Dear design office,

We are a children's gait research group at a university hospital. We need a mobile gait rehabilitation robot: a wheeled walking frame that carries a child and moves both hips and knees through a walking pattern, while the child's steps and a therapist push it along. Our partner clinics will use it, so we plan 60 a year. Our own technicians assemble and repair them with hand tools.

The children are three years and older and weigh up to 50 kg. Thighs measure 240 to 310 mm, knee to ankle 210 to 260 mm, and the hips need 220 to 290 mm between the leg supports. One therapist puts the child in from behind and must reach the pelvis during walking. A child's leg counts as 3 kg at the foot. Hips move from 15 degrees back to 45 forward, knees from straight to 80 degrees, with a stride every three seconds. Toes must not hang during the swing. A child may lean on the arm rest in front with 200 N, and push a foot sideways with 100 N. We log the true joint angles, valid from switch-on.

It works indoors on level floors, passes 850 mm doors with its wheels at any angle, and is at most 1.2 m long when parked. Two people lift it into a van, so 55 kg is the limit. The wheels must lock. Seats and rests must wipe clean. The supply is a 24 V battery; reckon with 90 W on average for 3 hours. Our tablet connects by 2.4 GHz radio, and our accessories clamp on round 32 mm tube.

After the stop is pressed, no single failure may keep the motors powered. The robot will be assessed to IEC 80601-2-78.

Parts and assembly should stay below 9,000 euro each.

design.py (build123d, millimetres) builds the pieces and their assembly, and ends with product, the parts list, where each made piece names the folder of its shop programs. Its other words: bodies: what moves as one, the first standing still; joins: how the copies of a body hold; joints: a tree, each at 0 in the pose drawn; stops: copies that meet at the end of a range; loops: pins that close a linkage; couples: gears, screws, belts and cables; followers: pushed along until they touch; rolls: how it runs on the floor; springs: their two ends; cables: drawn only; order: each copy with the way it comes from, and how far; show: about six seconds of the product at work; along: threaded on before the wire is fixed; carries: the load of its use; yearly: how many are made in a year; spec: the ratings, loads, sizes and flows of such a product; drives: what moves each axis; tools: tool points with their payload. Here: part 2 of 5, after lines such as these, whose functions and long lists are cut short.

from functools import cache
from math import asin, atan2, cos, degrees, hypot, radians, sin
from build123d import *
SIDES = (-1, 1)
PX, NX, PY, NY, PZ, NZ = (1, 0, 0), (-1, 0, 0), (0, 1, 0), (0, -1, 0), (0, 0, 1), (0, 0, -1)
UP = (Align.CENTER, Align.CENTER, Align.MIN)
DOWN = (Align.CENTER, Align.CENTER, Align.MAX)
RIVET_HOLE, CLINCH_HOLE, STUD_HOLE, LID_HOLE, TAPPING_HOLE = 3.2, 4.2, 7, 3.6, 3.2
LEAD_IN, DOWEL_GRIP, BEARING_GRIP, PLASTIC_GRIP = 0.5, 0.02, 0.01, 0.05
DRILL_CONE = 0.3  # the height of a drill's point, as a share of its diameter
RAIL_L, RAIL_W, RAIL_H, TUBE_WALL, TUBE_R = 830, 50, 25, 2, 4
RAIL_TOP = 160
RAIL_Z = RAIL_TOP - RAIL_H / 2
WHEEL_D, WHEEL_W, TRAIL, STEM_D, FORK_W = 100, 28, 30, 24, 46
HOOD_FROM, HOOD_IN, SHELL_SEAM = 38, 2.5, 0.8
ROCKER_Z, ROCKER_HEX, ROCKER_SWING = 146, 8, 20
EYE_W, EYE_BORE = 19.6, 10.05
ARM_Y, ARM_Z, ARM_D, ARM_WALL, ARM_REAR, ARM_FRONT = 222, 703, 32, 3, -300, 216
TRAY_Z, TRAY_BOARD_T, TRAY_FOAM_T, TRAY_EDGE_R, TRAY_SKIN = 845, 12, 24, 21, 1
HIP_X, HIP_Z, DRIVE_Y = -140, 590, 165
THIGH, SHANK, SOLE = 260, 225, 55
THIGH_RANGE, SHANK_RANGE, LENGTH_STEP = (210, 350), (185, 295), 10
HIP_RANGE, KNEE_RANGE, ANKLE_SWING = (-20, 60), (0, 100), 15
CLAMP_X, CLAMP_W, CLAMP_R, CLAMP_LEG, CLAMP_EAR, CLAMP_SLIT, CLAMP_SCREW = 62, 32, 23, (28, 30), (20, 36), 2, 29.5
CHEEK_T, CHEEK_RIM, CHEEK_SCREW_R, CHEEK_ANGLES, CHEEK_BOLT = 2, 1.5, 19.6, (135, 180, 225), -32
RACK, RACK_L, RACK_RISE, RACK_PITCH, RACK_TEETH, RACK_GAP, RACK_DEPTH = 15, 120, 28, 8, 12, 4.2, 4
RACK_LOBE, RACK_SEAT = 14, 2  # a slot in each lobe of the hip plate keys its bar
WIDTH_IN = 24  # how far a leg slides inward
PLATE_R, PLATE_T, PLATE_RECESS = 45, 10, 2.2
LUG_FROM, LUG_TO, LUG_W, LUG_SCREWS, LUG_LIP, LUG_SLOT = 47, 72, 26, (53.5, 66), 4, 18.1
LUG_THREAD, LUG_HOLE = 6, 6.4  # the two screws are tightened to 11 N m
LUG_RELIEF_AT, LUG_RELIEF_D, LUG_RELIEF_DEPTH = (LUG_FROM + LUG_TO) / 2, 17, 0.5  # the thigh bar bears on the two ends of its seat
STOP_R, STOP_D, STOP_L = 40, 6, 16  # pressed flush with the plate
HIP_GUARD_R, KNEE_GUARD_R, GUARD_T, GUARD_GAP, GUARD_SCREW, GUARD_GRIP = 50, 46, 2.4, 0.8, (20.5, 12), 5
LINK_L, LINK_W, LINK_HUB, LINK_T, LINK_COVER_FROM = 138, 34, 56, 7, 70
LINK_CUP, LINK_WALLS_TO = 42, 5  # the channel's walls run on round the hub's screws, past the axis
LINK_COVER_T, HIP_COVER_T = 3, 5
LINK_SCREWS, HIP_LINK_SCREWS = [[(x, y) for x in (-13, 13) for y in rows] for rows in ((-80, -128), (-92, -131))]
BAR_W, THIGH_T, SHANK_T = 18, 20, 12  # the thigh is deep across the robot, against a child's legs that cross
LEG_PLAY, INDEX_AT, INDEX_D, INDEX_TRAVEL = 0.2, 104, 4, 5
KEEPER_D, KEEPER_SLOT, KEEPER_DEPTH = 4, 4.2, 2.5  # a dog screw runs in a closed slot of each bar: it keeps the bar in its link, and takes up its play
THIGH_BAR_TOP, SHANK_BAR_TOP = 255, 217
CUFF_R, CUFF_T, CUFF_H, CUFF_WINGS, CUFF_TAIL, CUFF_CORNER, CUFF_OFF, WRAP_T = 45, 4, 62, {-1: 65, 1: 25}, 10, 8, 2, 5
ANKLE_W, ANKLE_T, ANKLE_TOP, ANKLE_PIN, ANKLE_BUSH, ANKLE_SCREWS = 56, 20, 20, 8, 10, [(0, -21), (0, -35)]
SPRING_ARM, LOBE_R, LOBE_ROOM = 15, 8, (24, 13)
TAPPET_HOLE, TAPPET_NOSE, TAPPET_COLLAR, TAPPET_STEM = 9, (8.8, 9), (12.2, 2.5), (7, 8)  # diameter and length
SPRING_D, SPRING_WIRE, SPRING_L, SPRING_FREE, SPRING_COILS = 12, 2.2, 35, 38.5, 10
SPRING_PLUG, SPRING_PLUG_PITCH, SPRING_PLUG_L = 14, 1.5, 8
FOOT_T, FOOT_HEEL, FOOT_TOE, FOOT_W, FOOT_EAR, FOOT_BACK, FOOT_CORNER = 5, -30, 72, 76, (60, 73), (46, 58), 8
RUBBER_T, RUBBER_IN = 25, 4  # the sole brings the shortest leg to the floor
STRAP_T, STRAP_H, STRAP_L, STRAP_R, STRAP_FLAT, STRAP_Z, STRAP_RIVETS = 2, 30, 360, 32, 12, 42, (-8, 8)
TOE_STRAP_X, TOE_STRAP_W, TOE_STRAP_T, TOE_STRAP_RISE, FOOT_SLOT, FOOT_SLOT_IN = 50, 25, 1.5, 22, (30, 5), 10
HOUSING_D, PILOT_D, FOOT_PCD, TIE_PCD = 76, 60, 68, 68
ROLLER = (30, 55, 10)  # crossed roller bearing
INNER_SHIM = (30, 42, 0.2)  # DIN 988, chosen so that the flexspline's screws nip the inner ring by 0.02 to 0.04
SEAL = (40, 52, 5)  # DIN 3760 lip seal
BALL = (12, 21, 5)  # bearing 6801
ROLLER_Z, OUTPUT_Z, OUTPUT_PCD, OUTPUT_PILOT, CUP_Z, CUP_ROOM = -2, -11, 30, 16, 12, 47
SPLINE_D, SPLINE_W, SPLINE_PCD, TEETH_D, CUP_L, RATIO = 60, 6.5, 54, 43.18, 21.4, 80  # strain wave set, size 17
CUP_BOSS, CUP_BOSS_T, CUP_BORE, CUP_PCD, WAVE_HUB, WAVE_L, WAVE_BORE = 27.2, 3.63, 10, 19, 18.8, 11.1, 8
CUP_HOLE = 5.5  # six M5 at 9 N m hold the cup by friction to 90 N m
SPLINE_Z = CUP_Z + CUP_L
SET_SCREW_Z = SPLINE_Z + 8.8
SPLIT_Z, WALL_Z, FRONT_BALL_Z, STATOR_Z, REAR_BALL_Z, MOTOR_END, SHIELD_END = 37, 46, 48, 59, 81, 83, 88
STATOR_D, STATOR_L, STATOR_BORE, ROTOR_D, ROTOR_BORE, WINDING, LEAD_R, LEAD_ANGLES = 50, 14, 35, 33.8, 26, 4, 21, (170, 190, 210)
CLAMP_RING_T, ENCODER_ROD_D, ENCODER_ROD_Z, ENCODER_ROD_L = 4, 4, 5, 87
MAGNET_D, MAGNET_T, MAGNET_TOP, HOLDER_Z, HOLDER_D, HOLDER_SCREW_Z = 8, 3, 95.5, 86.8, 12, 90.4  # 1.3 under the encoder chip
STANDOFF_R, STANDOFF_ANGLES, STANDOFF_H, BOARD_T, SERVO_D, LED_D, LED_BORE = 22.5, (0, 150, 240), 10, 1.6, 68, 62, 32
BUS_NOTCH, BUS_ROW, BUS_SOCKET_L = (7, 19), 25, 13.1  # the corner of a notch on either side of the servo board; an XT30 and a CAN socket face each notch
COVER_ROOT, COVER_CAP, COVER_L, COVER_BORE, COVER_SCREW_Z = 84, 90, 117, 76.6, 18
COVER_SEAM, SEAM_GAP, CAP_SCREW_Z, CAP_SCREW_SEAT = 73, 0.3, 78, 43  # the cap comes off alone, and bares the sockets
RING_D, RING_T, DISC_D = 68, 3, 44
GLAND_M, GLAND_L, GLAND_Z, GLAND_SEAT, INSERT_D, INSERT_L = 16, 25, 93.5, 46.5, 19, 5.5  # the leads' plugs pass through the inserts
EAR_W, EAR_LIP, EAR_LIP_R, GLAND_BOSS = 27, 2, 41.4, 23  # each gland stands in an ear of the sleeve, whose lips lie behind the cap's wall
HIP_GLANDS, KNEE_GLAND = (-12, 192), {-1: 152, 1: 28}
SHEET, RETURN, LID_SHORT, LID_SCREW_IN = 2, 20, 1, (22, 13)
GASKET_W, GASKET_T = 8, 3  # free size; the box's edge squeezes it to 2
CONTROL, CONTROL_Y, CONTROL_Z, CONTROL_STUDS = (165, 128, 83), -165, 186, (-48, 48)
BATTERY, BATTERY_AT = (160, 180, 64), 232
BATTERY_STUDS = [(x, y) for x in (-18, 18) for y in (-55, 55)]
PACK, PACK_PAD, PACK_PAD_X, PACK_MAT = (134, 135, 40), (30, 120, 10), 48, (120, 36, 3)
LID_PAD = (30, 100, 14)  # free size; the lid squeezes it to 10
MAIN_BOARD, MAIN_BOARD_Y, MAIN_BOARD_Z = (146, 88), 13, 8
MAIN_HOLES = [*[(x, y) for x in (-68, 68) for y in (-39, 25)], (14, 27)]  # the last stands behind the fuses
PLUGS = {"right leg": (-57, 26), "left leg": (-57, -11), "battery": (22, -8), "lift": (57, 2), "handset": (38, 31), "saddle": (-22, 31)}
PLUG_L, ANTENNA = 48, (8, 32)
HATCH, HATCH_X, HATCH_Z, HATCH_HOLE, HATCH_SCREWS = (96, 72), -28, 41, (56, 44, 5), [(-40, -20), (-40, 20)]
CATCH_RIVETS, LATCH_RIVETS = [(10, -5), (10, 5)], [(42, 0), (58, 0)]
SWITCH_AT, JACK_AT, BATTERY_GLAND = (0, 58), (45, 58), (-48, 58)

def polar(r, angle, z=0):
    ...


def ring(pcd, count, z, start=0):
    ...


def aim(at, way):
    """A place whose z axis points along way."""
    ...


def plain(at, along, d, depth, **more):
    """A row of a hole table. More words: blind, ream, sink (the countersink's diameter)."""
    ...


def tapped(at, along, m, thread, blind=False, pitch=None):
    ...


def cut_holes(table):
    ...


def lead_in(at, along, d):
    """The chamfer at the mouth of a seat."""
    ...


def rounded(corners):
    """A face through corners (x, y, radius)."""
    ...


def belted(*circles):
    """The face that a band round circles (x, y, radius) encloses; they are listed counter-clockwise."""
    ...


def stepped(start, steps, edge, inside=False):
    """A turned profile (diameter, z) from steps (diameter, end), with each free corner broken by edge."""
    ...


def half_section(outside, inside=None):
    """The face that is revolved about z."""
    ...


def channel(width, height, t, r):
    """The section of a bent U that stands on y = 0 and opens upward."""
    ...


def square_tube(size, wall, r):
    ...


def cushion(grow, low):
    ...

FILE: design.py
@cache
def make_tray_cover():
    with BuildPart() as cover:
        add(cushion(TRAY_SKIN, -TRAY_BOARD_T))
        add(cushion(0, -TRAY_BOARD_T - 1), mode=Mode.SUBTRACT)
    return cover.part


# ---------------------------------------------------------------- hip hanger and leg links

RACK_DROP = ARM_Z - HIP_Z - RACK_RISE
RACK_HOLE = RACK + 0.2
CLAMP_BORE, CLAMP_NECK = ARM_D + 0.3, CHEEK_BOLT - 9
KNOB_RISE = (RACK - RACK_DEPTH) / 2
CHEEK_SPOTS = [polar(CHEEK_SCREW_R, a)[:2] for a in CHEEK_ANGLES]
CLAMP_HOLES = [
    plain([(0, CLAMP_LEG[1] / 2, -RACK_DROP)], NY, RACK, CLAMP_LEG[1], sink=RACK_HOLE + 4 * LEAD_IN),
    tapped([(CLAMP_LEG[0] / 2, 0, KNOB_RISE - RACK_DROP)], NX, 8, CLAMP_LEG[0]),
    plain([(0, -CLAMP_EAR[0] / 2, CLAMP_SCREW)], PY, 6.6, (CLAMP_EAR[0] - CLAMP_SLIT) / 2),
    tapped([(0, CLAMP_EAR[0] / 2, CLAMP_SCREW)], NY, 6, (CLAMP_EAR[0] - CLAMP_SLIT) / 2),
    plain([(CLAMP_W / 2, 0, CHEEK_BOLT)], NX, 5.5, CLAMP_W),
    *[tapped([(s * CLAMP_W / 2, y, z) for y, z in CHEEK_SPOTS], (-s, 0, 0), 3, 7, blind=True) for s in SIDES],
]


def clamp_outline():
    ear, leg, foot = CLAMP_EAR[0] / 2, CLAMP_LEG[1] / 2, -RACK_DROP - 16
    with BuildSketch() as side:
        Circle(CLAMP_R)
        add(rounded([(-ear, 0, 0), (ear, 0, 0), (ear, CLAMP_EAR[1], 2), (-ear, CLAMP_EAR[1], 2)]))
        add(rounded([(-leg, 0, 0), (-leg, foot, 4), (leg, foot, 4), (leg, 0, 0)]))
        fillet([v for v in side.vertices() if abs(hypot(v.X, v.Y) - CLAMP_R) < 0.01 and v.Y < -1], 12)
        fillet([v for v in side.vertices() if abs(hypot(v.X, v.Y) - CLAMP_R) < 0.01 and v.Y > 1], 5.5)
    return side.face()


@cache
def make_hip_clamp():
    """A slit collar on the arm, with a leg that guides a toothed bar."""
    outline = clamp_outline()
    with BuildPart() as clamp:
        extrude(Plane.YZ * outline, CLAMP_W / 2, both=True)
        cut_holes([plain([(-CLAMP_W / 2, 0, 0)], PX, CLAMP_BORE, CLAMP_W)])
        for s in SIDES:
            lead_in((s * CLAMP_W / 2, 0, 0), (-s, 0, 0), CLAMP_BORE)
        Box(CLAMP_W, CLAMP_SLIT, CLAMP_EAR[1], align=UP, mode=Mode.SUBTRACT)
        with Locations(*[(s * (CLAMP_LEG[0] / 2 + 5), 0, CLAMP_NECK) for s in SIDES]):
            Box(10, 3 * CLAMP_R, RACK_DROP, align=DOWN, mode=Mode.SUBTRACT)
        with Locations((0, 0, -RACK_DROP)):
            Box(RACK_HOLE, 2 * CLAMP_R, RACK_HOLE, mode=Mode.SUBTRACT)
        cut_holes(CLAMP_HOLES)
    return clamp.part


@cache
def make_clamp_cheek():
    """Faces the collar's end, and runs against the post socket."""
    ear, top = CLAMP_EAR[0] / 2 + CHEEK_RIM, CLAMP_EAR[1] - 1
    with BuildPart() as cheek:
        with BuildSketch():
            add(belted((0, 0, CLAMP_R + CHEEK_RIM), (0, CHEEK_BOLT, 8)))
            add(rounded([(-ear - 12, 0, 0), (ear + 12, 0, 0), (ear, top, 4), (-ear, top, 4)]))
            Circle(CLAMP_BORE / 2 + LEAD_IN, mode=Mode.SUBTRACT)
            with Locations((0, top)):
                Rectangle(2 * CLAMP_SLIT, 2 * top, mode=Mode.SUBTRACT)
            with Locations((0, CHEEK_BOLT)):
                Circle(2.75, mode=Mode.SUBTRACT)
            with Locations(*CHEEK_SPOTS):
                Circle(1.6, mode=Mode.SUBTRACT)
        extrude(amount=CHEEK_T)
    return cheek.part


RACK_STOP = ARM_Y + CLAMP_LEG[1] / 2 + WIDTH_IN + 2.75 - DRIVE_Y
RACK_GAPS = [(ARM_Y - DRIVE_Y) % RACK_PITCH + RACK_PITCH * (k + 2) for k in range(RACK_TEETH)]  # one lies at the knob
RACK_HOLES = [tapped([(0, 0, -RACK_SEAT)], PZ, 8, 14, blind=True), tapped([(0, -RACK / 2, RACK_STOP)], PY, 3, 7, blind=True)]


@cache
def make_toothed_bar():
    with BuildPart() as bar:
        with Locations((0, 0, -RACK_SEAT)):
            Box(RACK, RACK, RACK_L + RACK_SEAT, align=UP)
        with Locations(*[(0, RACK / 2, z) for z in RACK_GAPS]):
            Box(RACK, 2 * RACK_DEPTH, RACK_GAP, mode=Mode.SUBTRACT)
        cut_holes(RACK_HOLES)
    return bar.part


STOP_ANGLE = degrees(asin((LINK_W + STOP_D) / 2 / STOP_R))
HIP_STOPS = (HIP_RANGE[0] - STOP_ANGLE, HIP_RANGE[1] + STOP_ANGLE)  # from straight down, forward
KNEE_STOPS = (STOP_ANGLE - KNEE_RANGE[0], -STOP_ANGLE - KNEE_RANGE[1])
FOOT_SPOTS = lambda z: ring(FOOT_PCD, 6, z, 30)


def plate_holes(stops):
    """Pin holes on both sides, so that one plate serves the left and the right leg."""
    return [plain(FOOT_SPOTS(-PLATE_T), PZ, 4.5, PLATE_T, sink=9),
            plain([polar(STOP_R, s * a - 90, -PLATE_T) for a in stops for s in SIDES], PZ, STOP_D - DOWEL_GRIP, PLATE_T, ream=True, sink=STOP_D + 2 * LEAD_IN)]


def cut_drive_seat():
    Cylinder(CUP_ROOM / 2, PLATE_T, align=DOWN, mode=Mode.SUBTRACT)
    Cylinder(PILOT_D / 2, PLATE_RECESS, align=DOWN, mode=Mode.SUBTRACT)
    with Locations((0, 0, -PLATE_T)):
        Cylinder(SEAL[1] / 2, SEAL[2], align=UP, mode=Mode.SUBTRACT)
    lead_in((0, 0, 0), NZ, PILOT_D)
    lead_in((0, 0, -PLATE_T), PZ, SEAL[1])


HIP_PLATE_HOLES = [*plate_holes(HIP_STOPS), plain([(s * CLAMP_X, RACK_RISE, -PLATE_T) for s in SIDES], PZ, 8.4, PLATE_T, sink=18)]


def rack_seats():
    return [(Pos(s * (CLAMP_X + 4), RACK_RISE) * RectangleRounded(RACK + 18, RACK + 0.1, 4, mode=Mode.PRIVATE)).face() for s in SIDES]


@cache
def make_hip_plate():
    seats = rack_seats()
    with BuildPart() as plate:
        extrude(belted((0, 0, PLATE_R), (CLAMP_X, RACK_RISE, RACK_LOBE), (0, 1, PLATE_R), (-CLAMP_X, RACK_RISE, RACK_LOBE)), PLATE_T, dir=NZ)
        extrude(seats, RACK_SEAT, dir=NZ, mode=Mode.SUBTRACT)
        cut_drive_seat()
        cut_holes(HIP_PLATE_HOLES)
    return plate.part


BAR_FACE = OUTPUT_Z - LINK_T - LEG_PLAY / 2  # the leg bars' outer face
THIGH_MID, SHANK_MID = [BAR_FACE - t / 2 for t in (THIGH_T, SHANK_T)]
HIP_LINK_IN, LINK_IN = [BAR_FACE - t - LEG_PLAY / 2 for t in (THIGH_T, SHANK_T)]
KNEE_PLATE_HOLES = [*plate_holes(KNEE_STOPS), plain([(0, y, BAR_FACE) for y in LUG_SCREWS], PZ, LUG_HOLE, -BAR_FACE)]


@cache
def make_knee_plate():
    lug = [(-LUG_W / 2, LUG_TO, 3), (-LUG_W / 2 - 10, 16, 0), (LUG_W / 2 + 10, 16, 0), (LUG_W / 2, LUG_TO, 3)]
    with BuildPart() as plate:
        with BuildSketch() as outline:
            Circle(PLATE_R)
            add(rounded(lug))
            fillet([v for v in outline.vertices() if abs(hypot(v.X, v.Y) - PLATE_R) < 0.01 and v.Y > 1], 5.5)
        extrude(amount=BAR_FACE - LUG_LIP)
        with Locations((0, 0, -PLATE_T)):
            Box(3 * PLATE_R, 2 * LUG_FROM, 20, align=DOWN, mode=Mode.SUBTRACT)
        with Locations((0, LUG_TO, BAR_FACE)):
            Box(LUG_SLOT, 2 * LUG_TO, 10, align=DOWN, mode=Mode.SUBTRACT)
        with Locations((0, LUG_RELIEF_AT, BAR_FACE)):
            Cylinder(LUG_RELIEF_D / 2, LUG_RELIEF_DEPTH, align=UP, mode=Mode.SUBTRACT)
        cut_drive_seat()
        cut_holes(KNEE_PLATE_HOLES)
    return plate.part


OUTPUT_SPOTS = lambda z: ring(OUTPUT_PCD, 6, z)
GUARD_SPOTS = lambda z: [(s * GUARD_SCREW[0], GUARD_SCREW[1], z) for s in SIDES]


def link_holes(inner, middle, screws):
    return [plain([(0, 0, OUTPUT_Z - LINK_T)], PZ, OUTPUT_PILOT, LINK_T, ream=True),
            tapped(GUARD_SPOTS(OUTPUT_Z - LINK_T), PZ, 3, LINK_T),
            plain(OUTPUT_SPOTS(OUTPUT_Z - LINK_T), PZ, 4.5, LINK_T, sink=9),
            tapped([(x, y, inner) for x, y in screws], PZ, 4, 9, blind=True),
            *[tapped([(s * LINK_W / 2, -INDEX_AT, middle)], (-s, 0, 0), 8, (LINK_W - BAR_W - LEG_PLAY) / 2, pitch=1) for s in SIDES]]


HIP_LINK_HOLES, LINK_HOLES = link_holes(HIP_LINK_IN, THIGH_MID, HIP_LINK_SCREWS), link_holes(LINK_IN, SHANK_MID, LINK_SCREWS)


def link_outline(hub, width, length, corner):
    with BuildSketch() as outline:
        Circle(hub / 2)
        add(rounded([(-width / 2, 0, 0), (-width / 2, -length, corner), (width / 2, -length, corner), (width / 2, 0, 0)]))
        fillet([v for v in outline.vertices() if -hub / 2 < v.Y < -1], 12)
    return outline.face()


def link(inner, holes):
    """The upper half of a thigh or shank: a cupped hub on the drive's output, and a channel for the leg bar."""
    body, floor = link_outline(LINK_HUB, LINK_W, LINK_L, 2), OUTPUT_Z - LINK_T
    with BuildPart() as part:
        extrude(Pos(0, 0, OUTPUT_Z) * body, OUTPUT_Z - inner, dir=NZ)
        with BuildSketch(Plane.XY.offset(floor)):
            Circle(LINK_CUP / 2)
            Rectangle(BAR_W + LEG_PLAY, 3 * LINK_L)
            with Locations((0, LINK_WALLS_TO + LINK_HUB / 2)):
                Rectangle(2 * LINK_HUB, LINK_HUB)
        extrude(amount=inner - floor, mode=Mode.SUBTRACT)
        cut_holes(holes)
    return part.part


@cache
def make_hip_link():
    return link(HIP_LINK_IN, HIP_LINK_HOLES)


@cache
def make_link():
    return link(LINK_IN, LINK_HOLES)


def joint_guard(r, back):
    """A smooth cup that turns with the link, and shuts in the stop pins and the leg bar's tail at every length."""
    rim, neck = -PLATE_T - GUARD_GAP, LINK_W + 0.6
    outside, inside = link_outline(2 * r, neck + 2 * GUARD_T, LINK_COVER_FROM - 0.3, 0), link_outline(2 * (r - GUARD_T), neck, LINK_L, 0)
    with BuildPart() as guard:
        extrude(Pos(0, 0, back) * outside, rim - back, dir=PZ)
        chamfer(guard.edges().group_by(Axis.Z)[0].filter_by(lambda e: e.center().Y > 1 - LINK_COVER_FROM), 1.2)
        extrude(Pos(0, 0, back + GUARD_T) * inside, rim - back, dir=PZ, mode=Mode.SUBTRACT)
        with Locations(*GUARD_SPOTS(back)):
            Cylinder(5.5, OUTPUT_Z - LINK_T - back, align=UP)
        cut_holes([plain(GUARD_SPOTS(back), PZ, d, OUTPUT_Z - LINK_T - back - less) for d, less in ((3.4, 0), (6.4, GUARD_GRIP))])
    return guard.part


@cache
def make_hip_guard():
    return joint_guard(HIP_GUARD_R, HIP_LINK_IN - HIP_COVER_T)


@cache
def make_knee_guard():
    return joint_guard(KNEE_GUARD_R, LINK_IN - LINK_COVER_T)


def link_cover_holes(thickness, screws):
    return [plain([(x, y, thickness) for x, y in screws], NZ, 4.5, thickness)]


def link_cover(thickness, screws):
    with BuildPart() as cover:
        with BuildSketch():
            with Locations((0, -(LINK_L + LINK_COVER_FROM) / 2)):
                RectangleRounded(LINK_W + 2, LINK_L - LINK_COVER_FROM, 3)
        extrude(amount=thickness)
        cut_holes(link_cover_holes(thickness, screws))
    return cover.part


@cache
def make_hip_link_cover():
    return link_cover(HIP_COVER_T, HIP_LINK_SCREWS)


@cache
def make_link_cover():
    return link_cover(LINK_COVER_T, LINK_SCREWS)


def index_holes(lengths):
    return plain([(BAR_W / 2, 0, n - INDEX_AT) for n in range(lengths[0], lengths[1] + 1, LENGTH_STEP)], NX, INDEX_D + 0.1, INDEX_TRAVEL + 0.5, blind=True)


def keeper_slot(lengths):
    """It lies opposite the index holes."""
    with BuildSketch() as slot:
        with Locations((0, sum(lengths) / 2 - INDEX_AT)):
            SlotCenterToCenter(lengths[1] - lengths[0], KEEPER_SLOT, rotation=90)
    return Plane.YZ.offset(-BAR_W / 2) * slot.face()


THIGH_BAR_HOLES = [index_holes(THIGH_RANGE), tapped([(0, -THIGH_T / 2, z) for z in LUG_SCREWS], PY, LUG_THREAD, THIGH_T)]


@cache
def make_thigh_bar():
    """The origin is the knee's axis."""
    slot = keeper_slot(THIGH_RANGE)
    with BuildPart() as bar:
        with Locations((0, 0, LUG_FROM)):
            Box(BAR_W, THIGH_T, THIGH_BAR_TOP - LUG_FROM, align=UP)
        extrude(slot, KEEPER_DEPTH, dir=PX, mode=Mode.SUBTRACT)
        cut_holes(THIGH_BAR_HOLES)
    return bar.part


SHANK_STOP = SHANK_RANGE[0] - LINK_L - 2.75
SHANK_BAR_HOLES = [index_holes(SHANK_RANGE), plain([(0, -SHANK_T / 2, 0)], PY, ANKLE_BUSH, SHANK_T, ream=True), tapped([(0, -SHANK_T / 2, SHANK_STOP)], PY, 3, SHANK_T)]


@cache
def make_shank_bar():
    """The origin is the ankle's axis; the lobes before and behind it stand on the tappets."""
    w, slot = BAR_W / 2, keeper_slot(SHANK_RANGE)
    with BuildPart() as bar:
        with BuildSketch(Plane.XZ) as outline:
            SlotCenterToCenter(2 * SPRING_ARM, 2 * LOBE_R)
            add(rounded([(-w, 0, 0), (w, 0, 0), (w, SHANK_BAR_TOP, 2), (-w, SHANK_BAR_TOP, 2)]))
            fillet([v for v in outline.vertices() if hypot(abs(v.X) - w, v.Y - LOBE_R) < 0.01], 5.5)
        extrude(amount=SHANK_T / 2, both=True)
        extrude(slot, KEEPER_DEPTH, dir=PX, mode=Mode.SUBTRACT)
        cut_holes(SHANK_BAR_HOLES)
    return bar.part


def cuff_line(out):
    """The trough, out beyond its inside, from the rear tip to the front one. x runs forward and y outward; the origin lies on its outer face, at the link's middle."""
    wings = []
    for s, angle in CUFF_WINGS.items():
        on = lambda a: Vector(s * LINK_W / 2, -CUFF_R - CUFF_T) + Vector(polar(CUFF_R + out, 90 - s * a))
        wings.append([on(0), on(angle / 2), on(angle), on(angle) + Vector(polar(CUFF_TAIL, 90 - s * (angle + 90)))])
    rear, front = wings
    return [Edge.make_line(rear[3], rear[2]), Edge.make_three_point_arc(*rear[2::-1]), Edge.make_line(rear[0], front[0]), Edge.make_three_point_arc(*front[:3]), Edge.make_line(*front[2:])]


def cuff_layer(inner, outer, holes):
    """It is the same upside down, and so serves both legs."""
    a, b = cuff_line(inner), cuff_line(outer)
    tips = [Edge.make_line(a[0] @ 0, b[0] @ 0), Edge.make_line(a[-1] @ 1, b[-1] @ 1)]
    with BuildPart() as layer:
        extrude(Face(Wire([*a, *b, *tips])), CUFF_H / 2, both=True)
        fillet([e for e in layer.edges() if abs(e.center().Z) > 1 and any(hypot(*tuple(e.center() - tip.center())[:2]) < 0.01 for tip in tips)], CUFF_CORNER)
        cut_holes(holes)
    return layer.part


CUFF_SPOTS = lambda y: [(x, y, z + INDEX_AT) for x, z in LINK_SCREWS]
CUFF_HOLES = [plain(CUFF_SPOTS(-CUFF_T), PY, 4.5, CUFF_T, sink=9)]
WRAP_HOLES = [plain(CUFF_SPOTS(-CUFF_T), NY, 9.5, WRAP_T)]  # the screws pass through


@cache
def make_calf_cuff():
    return cuff_layer(0, CUFF_T, CUFF_HOLES)


@cache
def make_calf_wrap():
    return cuff_layer(-WRAP_T, 0, WRAP_HOLES)


ANKLE_POCKET, TAPPET_ROOM = SHANK_T + 0.4, (ANKLE_T + TAPPET_HOLE) / 2 + 0.5
SPRING_BORE, TAPPET_SEAT = SPRING_PLUG - SPRING_PLUG_PITCH, LOBE_R + TAPPET_NOSE[1]  # a tappet's collar rests in the cone that the drill leaves
SPRING_TOP = TAPPET_SEAT + TAPPET_COLLAR[1]
ANKLE_FOOT = SPRING_TOP + SPRING_L + SPRING_PLUG_L
SPRING_SPOTS = lambda drop: [(s * SPRING_ARM, -drop, ANKLE_T / 2) for s in SIDES]
ANKLE_HOLES = [
    plain([(0, 0, ANKLE_POCKET)], PZ, ANKLE_PIN, ANKLE_T - ANKLE_POCKET, ream=True),
    tapped([(x, y, 0) for x, y in ANKLE_SCREWS], PZ, 4, 9, blind=True),
    dict(tapped(SPRING_SPOTS(ANKLE_FOOT), PY, SPRING_PLUG, SPRING_PLUG_L + 3, blind=True, pitch=SPRING_PLUG_PITCH), depth=ANKLE_FOOT - TAPPET_SEAT),
    plain(SPRING_SPOTS(ANKLE_FOOT), PY, TAPPET_HOLE, ANKLE_FOOT - LOBE_ROOM[1]),
]


def ankle_pocket():
    """Its flared mouth stops the shank bar at both ends of the swing."""
    flank = lambda y: (BAR_W / 2 + y * sin(radians(ANKLE_SWING))) / cos(radians(ANKLE_SWING))
    w, h = LOBE_ROOM
    half = [(w, -h, 3.5), (w, h, 3.5), (flank(h), h, 1), (flank(ANKLE_TOP + 8), ANKLE_TOP + 8, 3.5)]
    return rounded(half + [(-x, y, r) for x, y, r in half[::-1]])


def tappet_rooms():
    """Here the pocket is deeper, for the tappets' noses."""
    return [(Pos(s * SPRING_ARM, 4 - LOBE_ROOM[1]) * RectangleRounded(16, 8, 3.5, mode=Mode.PRIVATE)).face() for s in SIDES]


@cache
def make_ankle_block():
    w, rooms = ANKLE_W / 2, tappet_rooms()
    with BuildPart() as block:
        half = [(w, -ANKLE_FOOT, 4), (w, ANKLE_TOP, 10)]
        extrude(rounded(half + [(-x, y, r) for x, y, r in half[::-1]]), ANKLE_T)
        extrude(ankle_pocket(), ANKLE_POCKET, mode=Mode.SUBTRACT)
        extrude(rooms, TAPPET_ROOM, dir=PZ, mode=Mode.SUBTRACT)
        cut_holes(ANKLE_HOLES)
        with Locations(*[aim(p, PY) for p in SPRING_SPOTS(TAPPET_SEAT)]):
            Cone(SPRING_BORE / 2, TAPPET_HOLE / 2, DRILL_CONE * (SPRING_BORE - TAPPET_HOLE), align=UP, mode=Mode.SUBTRACT)
    return block.part


TAPPET = [*stepped(0, [TAPPET_NOSE], 0.3)[:2], *[(d, TAPPET_NOSE[1] - DRILL_CONE * (SPRING_BORE - d)) for d, length in (TAPPET_NOSE, TAPPET_COLLAR)],
          (TAPPET_COLLAR[0], SPRING_TOP - LOBE_R), *[(d, z + SPRING_TOP - LOBE_R) for d, z in [(TAPPET_STEM[0], 0), *stepped(0, [TAPPET_STEM], LEAD_IN)[2:]]]]


@cache
def make_ankle_tappet():
    """z = 0 is the end of its nose; the stem stands in the spring."""
    with BuildPart() as tappet:
        revolve(half_section(TAPPET), Axis.Z)
    return tappet.part


PIN_END = ANKLE_T - 0.2  # short of the block's face, so that the screw clamps ear and block
ANKLE_PIN_PROFILE = stepped(-FOOT_T - 2, [(13, -FOOT_T), (ANKLE_PIN - 0.02, PIN_END)], LEAD_IN)
ANKLE_PIN_HOLES = [tapped([(0, 0, PIN_END)], NZ, 5, 9, blind=True)]


@cache
def make_ankle_pin():
    """It lies in the foot plate's ear and in the block, on both sides of the shank bar."""
    with BuildPart() as pin:
        revolve(half_section(ANKLE_PIN_PROFILE), Axis.Z)
        cut_holes(ANKLE_PIN_HOLES)
    return pin.part


@cache
def make_ankle_spring():
    with BuildPart() as spring:
        Cylinder(SPRING_D / 2, SPRING_L, align=UP)
        Hole(SPRING_D / 2 - SPRING_WIRE)
    return spring.part


FOOT_R = 1.5 * FOOT_T
FOOT_BEND = FOOT_R + FOOT_T  # outside radius
FOOT_MID = (FOOT_BEND + FOOT_W + 6) / 2
FOOT_EDGES = (FOOT_BEND, FOOT_W + 6)  # from the ear
FOOT_SLOTS = (FOOT_EDGES[0] + FOOT_SLOT_IN, FOOT_EDGES[1] - FOOT_SLOT_IN)
EAR_HOLES = [([(x, FOOT_T + SOLE + y) for x, y in ANKLE_SCREWS], 4.5)]


def drilled_holes(side):
    return [plain([(FOOT_HEEL - FOOT_BEND, -side * FOOT_MID, STRAP_Z + z) for z in STRAP_RIVETS], PX, RIVET_HOLE, FOOT_T),
            plain([(0, 0, FOOT_T + SOLE)], (0, -side, 0), ANKLE_PIN, FOOT_T, ream=True)]


def foot_base(side):
    y0, y1 = [-side * y for y in FOOT_EDGES]
    slots = [Pos(TOE_STRAP_X, -side * y) * SlotOverall(*FOOT_SLOT, mode=Mode.PRIVATE) for y in FOOT_SLOTS]
    return rounded([(FOOT_HEEL, y0, 0), (FOOT_TOE, y0, FOOT_CORNER), (FOOT_TOE, y1, FOOT_CORNER), (FOOT_HEEL, y1, FOOT_CORNER)]) - slots


def upstand(width, height):
    """A flange with round corners that leaves the x axis toward +y and turns up."""
    with BuildPart() as flange:
        extrude(Plane.YZ * channel(2 * FOOT_BEND + 2, height, FOOT_T, FOOT_R), width / 2, both=True)
        split(bisect_by=Plane.XZ.offset(-1), keep=Keep.BOTTOM)
        fillet(flange.edges().filter_by(Axis.Y).group_by(Axis.Z)[-1], FOOT_CORNER)
    return Pos(0, -1, 0) * flange.part


@cache
def make_foot_plate(side):
    """The origin lies under the ankle, on the outer face of the ear."""
    base = foot_base(side)
    with BuildPart() as plate:
        extrude(base, FOOT_T, dir=PZ)
        add(Pos(0, -side * FOOT_BEND, 0) * Rot(0, 0, 90 - 90 * side) * upstand(*FOOT_EAR))
        add(Pos(FOOT_HEEL, -side * FOOT_MID, 0) * Rot(0, 0, 90) * upstand(*FOOT_BACK))
        cut_holes([*[plain([(x, 0, z) for x, z in at], (0, -side, 0), d, FOOT_T) for at, d in EAR_HOLES], *drilled_holes(side)])
    return plate.part


def make_right_foot_plate():
    return make_foot_plate(-1)


def make_left_foot_plate():
    return make_foot_plate(1)


@cache
def make_sole():
    """The origin lies under the ankle, on the foot's middle line."""
    half = FOOT_EDGES[1] - FOOT_MID
    with BuildPart() as sole:
        with BuildSketch():
            with Locations(((FOOT_HEEL + FOOT_TOE) / 2, 0)):
                RectangleRounded(FOOT_TOE - FOOT_HEEL - 2 * RUBBER_IN, 2 * (half - RUBBER_IN), FOOT_CORNER - RUBBER_IN)
            with Locations(*[(TOE_STRAP_X, s * half) for s in SIDES]):  # room for the toe strap
                RectangleRounded(TOE_STRAP_W + 2, 2 * FOOT_SLOT_IN + FOOT_SLOT[1], 1, mode=Mode.SUBTRACT)
        extrude(amount=RUBBER_T)
    return sole.part


# ---------------------------------------------------------------- drive

GEAR_HOUSING = (stepped(ROLLER_Z + 0.2, [(PILOT_D - 0.04, 0), (HOUSING_D, SPLIT_Z)], 0.4),
                stepped(ROLLER_Z + 0.2, [(ROLLER[1] - BEARING_GRIP, ROLLER_Z + ROLLER[2]), (CUP_ROOM, SPLINE_Z), (SPLINE_D + 0.02, SPLIT_Z)], 0.4, inside=True))
COVER_SCREW_ANGLES = (240, 300)
GEAR_HOUSING_HOLES = [
    tapped(FOOT_SPOTS(0), PZ, 4, 7.5, blind=True),
    tapped(ring(SPLINE_PCD, 6, SPLINE_Z), NZ, 3, 6.5, blind=True),
    tapped(ring(TIE_PCD, 4, SPLIT_Z, 45), NZ, 4, 10.5, blind=True),
    *[tapped([polar(HOUSING_D / 2, a, COVER_SCREW_Z)], polar(-1, a), 3, 6, blind=True) for a in COVER_SCREW_ANGLES],
]


@cache
def make_gear_housing():
    with BuildPart() as housing:
        revolve(half_section(*GEAR_HOUSING), Axis.Z)
        cut_holes(GEAR_HOUSING_HOLES)
    return housing.part


BALL_LIP = 18.5
MOTOR_HOUSING = (stepped(SPLIT_Z, [(HOUSING_D, MOTOR_END)], 0.4),
                 stepped(SPLIT_Z, [(SPLINE_D + 0.02, WALL_Z), (BALL_LIP, FRONT_BALL_Z), (BALL[1] + 0.02, FRONT_BALL_Z + BALL[2]), (STATOR_D - 2, STATOR_Z), (STATOR_D + 0.05, MOTOR_END)], 0.3, inside=True))
SET_SCREW_ANGLES = (0, 270)
MOTOR_HOUSING_HOLES = [plain(ring(TIE_PCD, 4, MOTOR_END, 45), NZ, 4.5, MOTOR_END - SPLIT_Z),
                       *[tapped([polar(HOUSING_D / 2, a, SET_SCREW_Z)], polar(-1, a), 6, 9) for a in SET_SCREW_ANGLES],  # plugged key holes for the set screws
                       *[tapped([polar(HOUSING_D / 2, a, CAP_SCREW_Z)], polar(-1, a), 3, 6, blind=True) for a in COVER_SCREW_ANGLES]]


@cache
def make_motor_housing():
    with BuildPart() as housing:
        revolve(half_section(*MOTOR_HOUSING), Axis.Z)
        cut_holes(MOTOR_HOUSING_HOLES)
    return housing.part


END_SHIELD = (stepped(REAR_BALL_Z, [(STATOR_D + 0.02, MOTOR_END), (HOUSING_D, SHIELD_END)], 0.4),
              stepped(REAR_BALL_Z, [(BALL[1] + 0.01, REAR_BALL_Z + BALL[2] + 0.5), (BALL_LIP, SHIELD_END)], 0.3, inside=True))
STANDOFF_SPOTS = lambda z: [polar(STANDOFF_R, a, z) for a in STANDOFF_ANGLES]
HALL_ANGLE = 45
END_SHIELD_HOLES = [
    plain(ring(TIE_PCD, 4, SHIELD_END, 45), NZ, 4.5, SHIELD_END - MOTOR_END),
    plain([polar(LEAD_R, a, SHIELD_END) for a in (*LEAD_ANGLES, HALL_ANGLE)], NZ, 4.5, SHIELD_END - REAR_BALL_Z),
    tapped(STANDOFF_SPOTS(SHIELD_END), NZ, 3, SHIELD_END - REAR_BALL_Z),
]


@cache
def make_end_shield():
    with BuildPart() as shield:
        revolve(half_section(*END_SHIELD), Axis.Z)
        cut_holes(END_SHIELD_HOLES)
    return shield.part


FLANGE_TOP, CUP_PILOT_TOP = ROLLER_Z + ROLLER[2] + INNER_SHIM[2], CUP_Z + CUP_BOSS_T + 2  # the pilot centres bearing clamp, cup and clamp ring
OUTPUT_FLANGE = stepped(OUTPUT_Z - 3, [(OUTPUT_PILOT - 0.03, OUTPUT_Z), (SEAL[0], ROLLER_Z), (ROLLER[0] + BEARING_GRIP, FLANGE_TOP), (CUP_BORE - 0.02, CUP_PILOT_TOP)], 0.4)
CUP_SPOTS = lambda z: ring(CUP_PCD, 6, z, 30)

OUTPUT_FLANGE_HOLES = [
    tapped(OUTPUT_SPOTS(OUTPUT_Z), PZ, 4, 6.1, blind=True),
    tapped(CUP_SPOTS(FLANGE_TOP), NZ, 5, 10, blind=True),
    plain([(0, 0, CUP_PILOT_TOP)], NZ, ENCODER_ROD_D + 0.03, CUP_PILOT_TOP - ENCODER_ROD_Z, blind=True, ream=True),
]


@cache
def make_output_flange():
    with BuildPart() as flange:
        revolve(half_section(OUTPUT_FLANGE), Axis.Z)
        cut_holes(OUTPUT_FLANGE_HOLES)
    return flange.part


BEARING_CLAMP = stepped(FLANGE_TOP, [(SEAL[0], CUP_Z - 1), (CUP_BOSS, CUP_Z)], 0.3), stepped(FLANGE_TOP, [(CUP_BORE + 0.05, CUP_Z)], 0.3, inside=True)
BEARING_CLAMP_HOLES = [plain(CUP_SPOTS(CUP_Z), NZ, CUP_HOLE, CUP_Z - FLANGE_TOP)]


@cache
def make_bearing_clamp():
    """It lies between flange and cup. The cup's screws draw it down on the flange, and its rim then nips the bearing's inner ring."""
    with BuildPart() as clamp:
        revolve(half_section(*BEARING_CLAMP), Axis.Z)
        cut_holes(BEARING_CLAMP_HOLES)
    return clamp.part


ROTOR_Z, ROTOR_L = STATOR_Z - 2, STATOR_L + 4
ROTOR_SHAFT = stepped(SPLINE_Z, [(WAVE_BORE - 0.01, SPLINE_Z + WAVE_L), (BALL[0] + BEARING_GRIP, FRONT_BALL_Z + BALL[2]), (14.5, ROTOR_Z - 2), (29, ROTOR_Z),
                                 (ROTOR_BORE - 0.04, ROTOR_Z + ROTOR_L), (14.5, REAR_BALL_Z), (BALL[0] + BEARING_GRIP, REAR_BALL_Z + BALL[2])], 0.3)
ROTOR_SHAFT_BORE = 5


@cache
def make_rotor_shaft():
    with BuildPart() as shaft:
        revolve(half_section(ROTOR_SHAFT, [(ROTOR_SHAFT_BORE, ROTOR_SHAFT[0][1]), (ROTOR_SHAFT_BORE, ROTOR_SHAFT[-1][1])]), Axis.Z)
    return shaft.part


CLAMP_RING = stepped(0, [(CUP_BOSS, CLAMP_RING_T)], 0.2), stepped(0, [(CUP_BORE + 0.05, CLAMP_RING_T)], 0.2, inside=True)
CLAMP_RING_HOLES = [plain(CUP_SPOTS(CLAMP_RING_T), NZ, CUP_HOLE, CLAMP_RING_T)]


@cache
def make_clamp_ring():
    with BuildPart() as washer:
        revolve(half_section(*CLAMP_RING), Axis.Z)
        cut_holes(CLAMP_RING_HOLES)
    return washer.part


@cache
def make_encoder_rod():
    with BuildPart() as rod:
        revolve(half_section(stepped(0, [(ENCODER_ROD_D, ENCODER_ROD_L)], LEAD_IN)), Axis.Z)
    return rod.part


MAGNET_HOLDER = (stepped(HOLDER_Z, [(BALL_LIP - 0.1, SHIELD_END + 0.5), (HOLDER_D, MAGNET_TOP)], 0.3),
                 [(ENCODER_ROD_D + 0.1, HOLDER_Z), (ENCODER_ROD_D + 0.1, MAGNET_TOP - MAGNET_T), (MAGNET_D + 0.1, MAGNET_TOP - MAGNET_T), (MAGNET_D + 0.1, MAGNET_TOP)])
HOLDER_HOLES = [tapped([(HOLDER_D / 2, 0, HOLDER_SCREW_Z)], NX, 3, HOLDER_D)]


@cache
def make_magnet_holder():
    """Its collar runs in the end shield, and centres the magnet under the chip. A set screw frees it when the motor is to come off."""
    with BuildPart() as holder:
        revolve(half_section(*MAGNET_HOLDER), Axis.Z)
        cut_holes(HOLDER_HOLES)
    return holder.part


@cache
def drive_shroud():
    """A sleeve with a ridge on top, which swells to a round-edged cap."""
    root, cap, bore, edge, seat = COVER_ROOT / 2, COVER_CAP / 2, COVER_BORE / 2, 9, COVER_L - RING_T
    with BuildPart() as cover:
        with BuildSketch(Plane.XZ):
            with BuildLine():
                Polyline((root, 62), (root, 0.5), (0, 0.5), (0, COVER_L), (cap - edge, COVER_L))
                RadiusArc((cap - edge, COVER_L), (cap, COVER_L - edge), edge)
                Line((cap, COVER_L - edge), (cap, 84))
                Spline((cap, 84), (root, 62), tangents=((0, -1), (0, -1)))
            make_face()
        revolve(axis=Axis.Z)
        with BuildSketch(Plane.XY.offset(0.5)):
            with Locations((0, root - 3)):
                Circle(7)
        with BuildSketch(Plane.XY.offset(80)):
            with Locations((0, root - 3)):
                Circle(4.5)
        loft()
        room = [(bore + 0.8, 0.5), (bore, 1.3), (bore, seat - 8), (RING_D / 2 - 2, seat - 1.5), (RING_D / 2 - 2, seat), (RING_D / 2 + 0.2, seat), (RING_D / 2 + 0.2, COVER_L)]
        revolve(half_section([(2 * r, z) for r, z in room]), Axis.Z, mode=Mode.SUBTRACT)
    return cover.part


@cache
def gland_ear(play):
    """The room of an ear that points along x: a tongue with a round end, and a lip on either side."""
    low = COVER_SEAM - 10
    with BuildPart() as ear:
        with BuildSketch(Plane.YZ.offset(COVER_BORE / 3)):
            with Locations((0, (low + GLAND_Z) / 2 + play / 2)):
                Rectangle(EAR_W + 2 * (EAR_LIP + play), GLAND_Z + play - low)
        extrude(amount=COVER_CAP / 3)
        Cylinder(EAR_LIP_R + play, COVER_L, align=UP, mode=Mode.INTERSECT)
        with BuildSketch(Plane.YZ.offset(COVER_BORE / 3)):
            SlotCenterPoint((0, (low + GLAND_Z) / 2), (0, GLAND_Z), EAR_W + 2 * play)
        extrude(amount=COVER_CAP / 3)
    return ear.part


def drive_sleeve(glands):
    """It stays on the drive with its glands and leads when the cap is taken off."""
    ears = [Rot(0, 0, a) * gland_ear(0) for a in glands]
    with BuildPart() as shroud:
        Cylinder(COVER_CAP, COVER_SEAM - SEAM_GAP, align=UP)
        add(ears)
        add(drive_shroud(), mode=Mode.INTERSECT)
        with Locations(*[aim(polar(GLAND_SEAT, a, GLAND_Z), polar(-1, a)) for a in glands]):
            Cylinder(GLAND_BOSS / 2, INSERT_L, align=UP)
        cut_holes([plain([polar(GLAND_SEAT, a, GLAND_Z)], polar(-1, a), INSERT_D, 12) for a in glands])
        cut_holes([plain([polar(COVER_ROOT / 2, a, COVER_SCREW_Z)], polar(-1, a), 3.4, 5) for a in COVER_SCREW_ANGLES])
    return shroud.part


@cache
def make_drive_sleeve():
    return drive_sleeve(HIP_GLANDS)


@cache
def make_right_knee_sleeve():
    return drive_sleeve([KNEE_GLAND[-1]])


@cache
def make_left_knee_sleeve():
    return drive_sleeve([KNEE_GLAND[1]])


def drive_cover(glands):
    slots = [Rot(0, 0, a) * gland_ear(SEAM_GAP) for a in glands]
    with BuildPart() as cover:
        add(drive_shroud())
        split(bisect_by=Plane.XY.offset(COVER_SEAM))
        lead_in((0, 0, COVER_SEAM), PZ, COVER_BORE)
        add(slots, mode=Mode.SUBTRACT)
        cut_holes([plain([polar(CAP_SCREW_SEAT, a, CAP_SCREW_Z)], polar(way, a), d, 9) for a in COVER_SCREW_ANGLES for way, d in ((1, 6.5), (-1, 3.4))])
    return cover.part


@cache
def make_hip_cover():
    return drive_cover(HIP_GLANDS)


@cache
def make_right_knee_cover():
    return drive_cover([KNEE_GLAND[-1]])


@cache
def make_left_knee_cover():
    return drive_cover([KNEE_GLAND[1]])


@cache
def make_light_ring():
    with BuildPart() as window:
        Cylinder(RING_D / 2, RING_T, align=UP)
        Hole(DISC_D / 2 + 0.05)
    return window.part


@cache
def make_cap_disc():
    with BuildPart() as disc:
        Cylinder(DISC_D / 2, RING_T, align=UP)
    return disc.part


def servo_outline(less=0):
    """A disc with two notches, in which the bus plugs lie open to the fingers."""
    (x, y), far = BUS_NOTCH, SERVO_D
    notch = rounded([(x - less, less - y, 1.5 + less), (x - less, -far, 0), (far, -far, 0), (far, less - y, 0)])
    return (Circle(SERVO_D / 2 - less, mode=Mode.PRIVATE) - [notch, Rot(0, 0, 180) * notch]).face()


@cache
def make_servo_board():
    outline = servo_outline()
    with BuildPart() as board:
        extrude(outline, BOARD_T, dir=PZ)
        cut_holes([plain(STANDOFF_SPOTS(0), PZ, 3.2, BOARD_T), plain([polar(LEAD_R, a) for a in LEAD_ANGLES], PZ, 1.75, BOARD_T)])
    return board.part


@cache
def make_led_board():
    with BuildPart() as board:
        Cylinder(LED_D / 2, BOARD_T, align=UP)
        Hole(LED_BORE / 2)
        cut_holes([plain(STANDOFF_SPOTS(0), PZ, 3.2, BOARD_T)])
    return board.part


# ---------------------------------------------------------------- boxes


def lid_screws(size):
    return [(x * (size[0] / 2 - LID_SCREW_IN[0]), y * (size[1] / 2 - LID_SCREW_IN[1])) for x in SIDES for y in SIDES]


def box_shell(size):
    """Back, top and bottom, with a return flange for the lid on each."""
    width, height, depth = size
    with BuildPart() as shell:
        extrude(Plane.YZ * Pos(0, (depth - SHEET) / 2) * square_tube((height, depth - SHEET), SHEET, 2 * SHEET), width / 2 - 2 * SHEET, both=True)
        with Locations((0, 0, depth)):
            Box(width, height - 2 * RETURN, depth, mode=Mode.SUBTRACT)
        cut_holes([plain([(x, y, depth - SHEET) for x, y in lid_screws(size)], NZ, CLINCH_HOLE, SHEET)])
    return shell.part


def box_lid(size):
    """Front and both ends; z = 0 is the outside of the front, and the ends stand up from it."""
    width, height, depth = size
    with BuildPart() as lid:
        extrude(Plane.XZ * channel(width, depth - LID_SHORT, SHEET, SHEET), height / 2, both=True)
        cut_holes([plain([(x, y, 0) for x, y in lid_screws(size)], PZ, LID_HOLE, SHEET)])
    return lid.part


def gasket(size):
    """A frame of closed-cell foam on a lid's end, against the edge of the box."""
    width, height = size[2] - LID_SHORT - 2 * SHEET, size[1]
    with BuildPart() as frame:
        with BuildSketch():
            RectangleRounded(width, height, 2)
            RectangleRounded(width - 2 * GASKET_W, height - 2 * GASKET_W, 2, mode=Mode.SUBTRACT)
        extrude(amount=GASKET_T)
    return frame.part


@cache
def make_control_gasket():
    return gasket(CONTROL)


@cache
def make_battery_gasket():
    return gasket(BATTERY)


CONTROL_BACK_HOLES = [([(x, RAIL_Z - CONTROL_Z) for x in CONTROL_STUDS], STUD_HOLE), ([(x, MAIN_BOARD_Y + y) for x, y in MAIN_HOLES], CLINCH_HOLE)]
CONTROL_TOP_HOLES = [([(HATCH_X + x, HATCH_Z + z) for x, z in HATCH_SCREWS], CLINCH_HOLE), ([(x, HATCH_Z + z) for x, z in LATCH_RIVETS], RIVET_HOLE)]
BATTERY_BACK_HOLES = [(BATTERY_STUDS, STUD_HOLE)]
HATCH_HOLE_X = HATCH_X + 14


@cache
def make_control_box():
    top = CONTROL[1] / 2
    with BuildPart() as box:
        add(box_shell(CONTROL))
        cut_holes([plain([(x, y, 0) for x, y in at], PZ, d, SHEET) for at, d in CONTROL_BACK_HOLES])
        cut_holes([plain([(x, top, z) for x, z in at], NY, d, SHEET) for at, d in CONTROL_TOP_HOLES])
        with BuildSketch(Plane.XZ.offset(-top)):
            with Locations((HATCH_HOLE_X, HATCH_Z)):
                RectangleRounded(*HATCH_HOLE)
        extrude(amount=SHEET, mode=Mode.SUBTRACT)
    return box.part


CONTROL_LID_HOLES = [([(-x, y) for x, y in PLUGS.values()], 16.2), ([(-ANTENNA[0], ANTENNA[1])], 6.4)]


@cache
def make_control_lid():
    with BuildPart() as lid:
        add(box_lid(CONTROL))
        cut_holes([plain([(x, y, 0) for x, y in at], PZ, d, SHEET) for at, d in CONTROL_LID_HOLES])
    return lid.part


@cache
def make_fuse_hatch():
    with BuildPart() as hatch:
        with BuildSketch():
            RectangleRounded(*HATCH, 4)
            with Locations(*HATCH_SCREWS):
                Circle(1.8, mode=Mode.SUBTRACT)
            with Locations(*[(x - 4 - HATCH_X, y) for x, y in CATCH_RIVETS]):
                Circle(1.6, mode=Mode.SUBTRACT)
        extrude(amount=SHEET)
    return hatch.part


@cache
def make_battery_box():
    with BuildPart() as box:
        add(box_shell(BATTERY))
        cut_holes([plain([(x, y, 0) for x, y in at], PZ, d, SHEET) for at, d in BATTERY_BACK_HOLES])
    return box.part


BATTERY_LID_HOLES = [([(-JACK_AT[0], JACK_AT[1])], 8.2), ([(-BATTERY_GLAND[0], BATTERY_GLAND[1])], GLAND_M + 0.2)]
SWITCH_HOLE = (19.2, 12.9)


@cache
def make_battery_lid():
    with BuildPart() as lid:
        add(box_lid(BATTERY))
        cut_holes([plain([(x, y, 0) for x, y in at], PZ, d, SHEET) for at, d in BATTERY_LID_HOLES])
        with Locations(SWITCH_AT):
            Box(*SWITCH_HOLE, SHEET, align=UP, mode=Mode.SUBTRACT)
    return lid.part


@cache
def make_battery_pad():
    with BuildPart() as pad:
        with BuildSketch():
            RectangleRounded(*PACK_PAD[:2], 3)
        extrude(amount=PACK_PAD[2])
    return pad.part


@cache
def make_lid_pad():
    with BuildPart() as pad:
        with BuildSketch():
            RectangleRounded(*LID_PAD[:2], 3)
        extrude(amount=LID_PAD[2])
    return pad.part


@cache
def make_battery_mat():
    with BuildPart() as mat:
        with BuildSketch():
            RectangleRounded(*PACK_MAT[:2], 3)
        extrude(amount=PACK_MAT[2])
    return mat.part


@cache
def make_main_board():
    with BuildPart() as board:
        Box(*MAIN_BOARD, BOARD_T, align=UP)
        cut_holes([plain([(x, y, 0) for x, y in MAIN_HOLES], PZ, 3.2, BOARD_T)])
    return board.part


# ---------------------------------------------------------------- bought parts


def hex_socket(top, across, depth):
    extrude(Pos(0, 0, top) * Face(Wire.make_polygon(ring(across / cos(radians(30)), 6, 0))), depth, dir=NZ, mode=Mode.SUBTRACT)


def hexagon(across, z, height):
    extrude(Pos(0, 0, z) * Face(Wire.make_polygon(ring(across / cos(radians(30)), 6, 0))), height, dir=PZ)


def shank(d, length):
    return [(0.78 * d, -length), (d, 0.11 * d - length)]


@cache
def cap_screw(d, length):  # ISO 4762
    head, key = {3: (5.5, 2.5), 4: (7, 3), 5: (8.5, 4), 6: (10, 5)}[d]
    with BuildPart() as screw:
        revolve(half_section([*shank(d, length), (d, 0), (head, 0), (head, 0.9 * d), (0.9 * head, d)]), Axis.Z)
        hex_socket(d, key, 0.55 * d)
    return screw.part


@cache
def button_screw(d, length, collar=0):  # ISO 7380
    head, key = {3: (5.7, 2), 4: (7.6, 2.5), 5: (9.5, 3), 6: (10.5, 4)}[d]
    rim = [(collar, 0), (collar, 0.8), (0.93 * head, 0.8)] if collar else [(head, 0), (head, 0.08 * d)]
    with BuildPart() as screw:
        revolve(half_section([*shank(d, length), (d, 0), *rim, (0.88 * head, 0.24 * d), (0.68 * head, 0.43 * d), (1.2 * key, 0.55 * d)]), Axis.Z)
        hex_socket(0.55 * d, key, 0.35 * d)
    return screw.part


@cache
def sunk_screw(d, length):  # ISO 10642
    head, key = {4: (8.96, 2.5), 5: (11.2, 3), 6: (13.4, 4), 8: (17.92, 5)}[d]
    with BuildPart() as screw:
        revolve(half_section([*shank(d, length), (d, (d - head) / 2), (head, 0)]), Axis.Z)
        hex_socket(0, key, 0.4 * d)
    return screw.part


@cache
def set_screw(d, length):  # ISO 4026
    with BuildPart() as screw:
        revolve(half_section([*shank(d, length), (d, 0)]), Axis.Z)
        hex_socket(0, d / 2, 0.39 * length)
    return screw.part


@cache
def tapping_screw():  # 3.9 x 13
    with BuildPart() as screw:
        revolve(half_section([(0.8, -13), (3.9, -9.9), (3.9, 0), (7.4, 0), (7.4, 1.8), (4.8, 3.2)]), Axis.Z)
        with Locations((0, 0, 3.2)):
            Box(3.6, 0.9, 1.6, align=DOWN, mode=Mode.SUBTRACT)
            Box(0.9, 3.6, 1.6, align=DOWN, mode=Mode.SUBTRACT)
    return screw.part


@cache
def nut(d, across, height, insert=0):
    with BuildPart() as body:
        hexagon(across, 0, height)
        if insert:
            Cylinder(0.45 * across, height + insert, align=UP)
        Hole(d / 2)
    return body.part


@cache
def make_dome_nut():  # DIN 1587, M6
    with BuildPart() as body:
        hexagon(10, 0, 4.8)
        Cylinder(4.75, 7.25, align=UP)
        with Locations((0, 0, 7.25)):
            Sphere(4.75, arc_size1=0, align=UP)
        Cylinder(3, 7.2, align=UP, mode=Mode.SUBTRACT)
    return body.part


@cache
def sleeve(bore, outside, length):
    with BuildPart() as body:
        Cylinder(outside / 2, length, align=UP)
        Hole(bore / 2)
    return body.part


@cache
def chamfered(bore, outside, length, edge):
    with BuildPart() as body:
        revolve(half_section(stepped(0, [(outside, length)], edge), stepped(0, [(bore, length)], edge, inside=True) if bore else None), Axis.Z)
    return body.part


@cache
def rivet(grip):
    with BuildPart() as body:
        revolve(half_section([(1.5, -grip - 1.7), (4.2, -grip - 1), (5.2, -grip), (3, -grip), (3, 0), (5.2, 0), (4.2, 1), (1.5, 1.7)]), Axis.Z)
    return body.part


@cache
def make_clinch_nut():  # M3
    with BuildPart() as body:
        revolve(half_section([(CLINCH_HOLE, -0.9), (CLINCH_HOLE, 0), (6.3, 0), (6.3, 1.5)], [(3, -0.9), (3, 1.5)]), Axis.Z)
    return body.part


@cache
def make_weld_stud():  # ISO 13918 PT, M5 x 10
    with BuildPart() as stud:
        revolve(half_section([(6.5, 0), (6.5, 1), (5, 1), (5, 9.5), (4, 10)]), Axis.Z)
    return stud.part


@cache
def make_standoff():
    with BuildPart() as body:
        hexagon(5, 0, STANDOFF_H)
        Cylinder(1.5, 6, align=DOWN)
        with Locations((0, 0, STANDOFF_H)):
            Hole(1.5, 7)
    return body.part


@cache
def make_lead_bush():
    with BuildPart() as bush:
        revolve(half_section([(4.1, REAR_BALL_Z - SHIELD_END), (4.5, 0.5 + REAR_BALL_Z - SHIELD_END), (4.5, 0), (6.5, 0), (6.5, 0.8)]), Axis.Z)
        Hole(1.5)
    return bush.part


@cache
def make_tee_nut():  # M5 x 8
    with BuildPart() as body:
        revolve(half_section([(6.4, -7), (6.4, 0), (16, 0), (16, 1)], [(5, -7), (5, 1)]), Axis.Z)
    return body.part


@cache
def make_gland():  # M16 x 1.5
    with BuildPart() as gland:
        revolve(half_section([(GLAND_M, -8), (GLAND_M, 3.5), (15.2, 3.5), (15.2, 5.5), (21.2, 5.5), (21.2, 19), (19.5, 21), (15.2, GLAND_L)]), Axis.Z)
        hexagon(19, 0, 3.5)
        Hole(4.25)
    return gland.part


@cache
def make_rail_plug():
    with BuildPart() as plug:
        with BuildSketch():
            RectangleRounded(RAIL_W, RAIL_H, TUBE_R)
        extrude(amount=4)
        fillet(plug.edges().group_by(Axis.Z)[-1], 2)
        extrude(square_tube((RAIL_W - 2 * TUBE_WALL, RAIL_H - 2 * TUBE_WALL), 1.5, TUBE_R - TUBE_WALL), 12, dir=NZ)
    return plug.part


STEM_SEAT, STEM_TOP = RAIL_TOP - RAIL_H, RAIL_TOP - 0.3
FORK_TOP = STEM_SEAT - 6


def kingpin(play):
    return half_section([(20 + 2 * play, FORK_TOP - 19 - play), (20 + 2 * play, FORK_TOP - 15 + play), (14 + 2 * play, FORK_TOP - 15 + play), (14 + 2 * play, FORK_TOP + 1)])


def castor_cam(play):
    half = STEM_D / 2 * (1 + 5 * play) - 2
    return half_section([(12 + play, -half), (12 + play, 5 - play), (14 + play, 5 - play), (14 + play, 8 + play), (12 + play, 8 + play), (12 + play, half)])


@cache
def make_castor_stem():
    with BuildPart() as stem:
        revolve(half_section([(44, FORK_TOP + 0.1), (44, STEM_SEAT), (STEM_D - 0.2, STEM_SEAT), (STEM_D - 0.2, STEM_TOP - 0.5), (STEM_D - 1.2, STEM_TOP)]), Axis.Z)
        revolve(kingpin(0), Axis.Z)
        revolve(Pos(0, 0, ROCKER_Z) * Rot(90, 0, 0) * castor_cam(0.06), Axis((0, 0, ROCKER_Z), PY), mode=Mode.SUBTRACT)
        with Locations((0, 0, STEM_TOP)):
            Hole(3, STEM_TOP - ROCKER_Z)
    return stem.part


@cache
def make_castor_cam():
    """Turned by the rocker shaft to brake, free or straight ahead."""
    with BuildPart() as cam:
        revolve(castor_cam(0), Axis.Z)
        hex_socket(STEM_D, ROCKER_HEX + 0.16, 2 * STEM_D)
    return cam.part


@cache
def make_castor_fork():
    """Two shells with a seam down the middle; the hood over the wheel is set in from the cheeks."""
    axle = aim((TRAIL, 0, WHEEL_D / 2), PY)
    side = lambda less: belted(*[(x, z, r - less) for x, z, r in ((TRAIL, WHEEL_D / 2, 21), (62, 88, 7), (40, 108, 12), (-13, 109, 12), (-12, 90, 14))])
    hood = rounded([(HOOD_FROM, 125, 0), (HOOD_FROM + 20, 80, 0), (80, 80, 0), (80, 125, 0)])
    with BuildPart() as fork:
        extrude(Plane.XZ * side(0), FORK_W / 2, both=True)
        fillet(fork.faces().filter_by(Axis.Y).edges(), 5)
        extrude(Plane.XZ * (side(-1) - side(SHELL_SEAM)), SHELL_SEAM / 2, both=True, mode=Mode.SUBTRACT)
        for s in SIDES:
            extrude(Plane.XZ.offset(s * FORK_W / 2) * hood, HOOD_IN, both=True, mode=Mode.SUBTRACT)
        revolve(half_section([(44, 108), (54, 116), (54, FORK_TOP - 3), (49, FORK_TOP)]), Axis.Z)
        revolve(kingpin(0.05), Axis.Z, mode=Mode.SUBTRACT)
        with Locations(axle):
            Cylinder(WHEEL_D / 2 + 3, WHEEL_W + 4, mode=Mode.SUBTRACT)
            Cylinder(4, FORK_W)
    return fork.part


@cache
def make_castor_wheel():
    w, r = WHEEL_W / 2, WHEEL_D / 2
    half = [(4.05, w + 1.9, 0), (12, w + 1.9, 0), (14, w - 3, 0), (r - 16, w - 3, 0), (r - 14, w, 0), (r, w, 9)]
    with BuildPart() as wheel:
        revolve(rounded(half + [(x, -y, e) for x, y, e in half[::-1]]), Axis.Y)
    return wheel.part


ACTUATOR_TUBE, ACTUATOR_ROD, ACTUATOR_MOTOR, ACTUATOR_OFF, GEARBOX_Z, GEARBOX_H = 28, 16, 30, 30, 14, 30


@cache
def actuator_housing(closed, motor_l):
    """The rear pin is the origin and lies along y; the motor stands at -x."""
    top, base = closed - 24, GEARBOX_Z + GEARBOX_H
    with BuildPart() as housing:
        with BuildSketch(Plane.XY.offset(GEARBOX_Z)):
            SlotCenterPoint((-ACTUATOR_OFF / 2, 0), (0, 0), ACTUATOR_MOTOR + 4)
        extrude(amount=GEARBOX_H)
        fillet(housing.edges().group_by(Axis.Z)[0], 2.5)
        extrude(Plane.XZ * rounded([(-10, GEARBOX_Z + 1, 0), (-10, -10, 9), (10, -10, 9), (10, GEARBOX_Z + 1, 0)]), EYE_W / 2, both=True)
        with Locations((-ACTUATOR_OFF, 0, base)):
            Cylinder(ACTUATOR_MOTOR / 2, motor_l, align=UP)
        fillet(housing.edges().group_by(Axis.Z)[-1], 4)
        with Locations((-ACTUATOR_OFF, 0, base + motor_l)):  # the boss of the motor's end bearing
            Cylinder(6, 4, align=UP)
        fillet(housing.edges().group_by(Axis.Z)[-1], 2)
        with BuildSketch(Plane.XY.offset(base)):  # fluted aluminium tube
            Circle(ACTUATOR_TUBE / 2)
            with PolarLocations(ACTUATOR_TUBE / 2 + 0.5, 6, 0):
                Circle(1.6, mode=Mode.SUBTRACT)
        extrude(amount=top - base - 10)
        with Locations((0, 0, top)):
            Cylinder(ACTUATOR_TUBE / 2 + 0.5, 10, align=DOWN)
            Hole(ACTUATOR_ROD / 2 + 0.05, top - base)
        cut_holes([plain([(0, -EYE_W, 0)], PY, EYE_BORE, 2 * EYE_W)])
    return housing.part
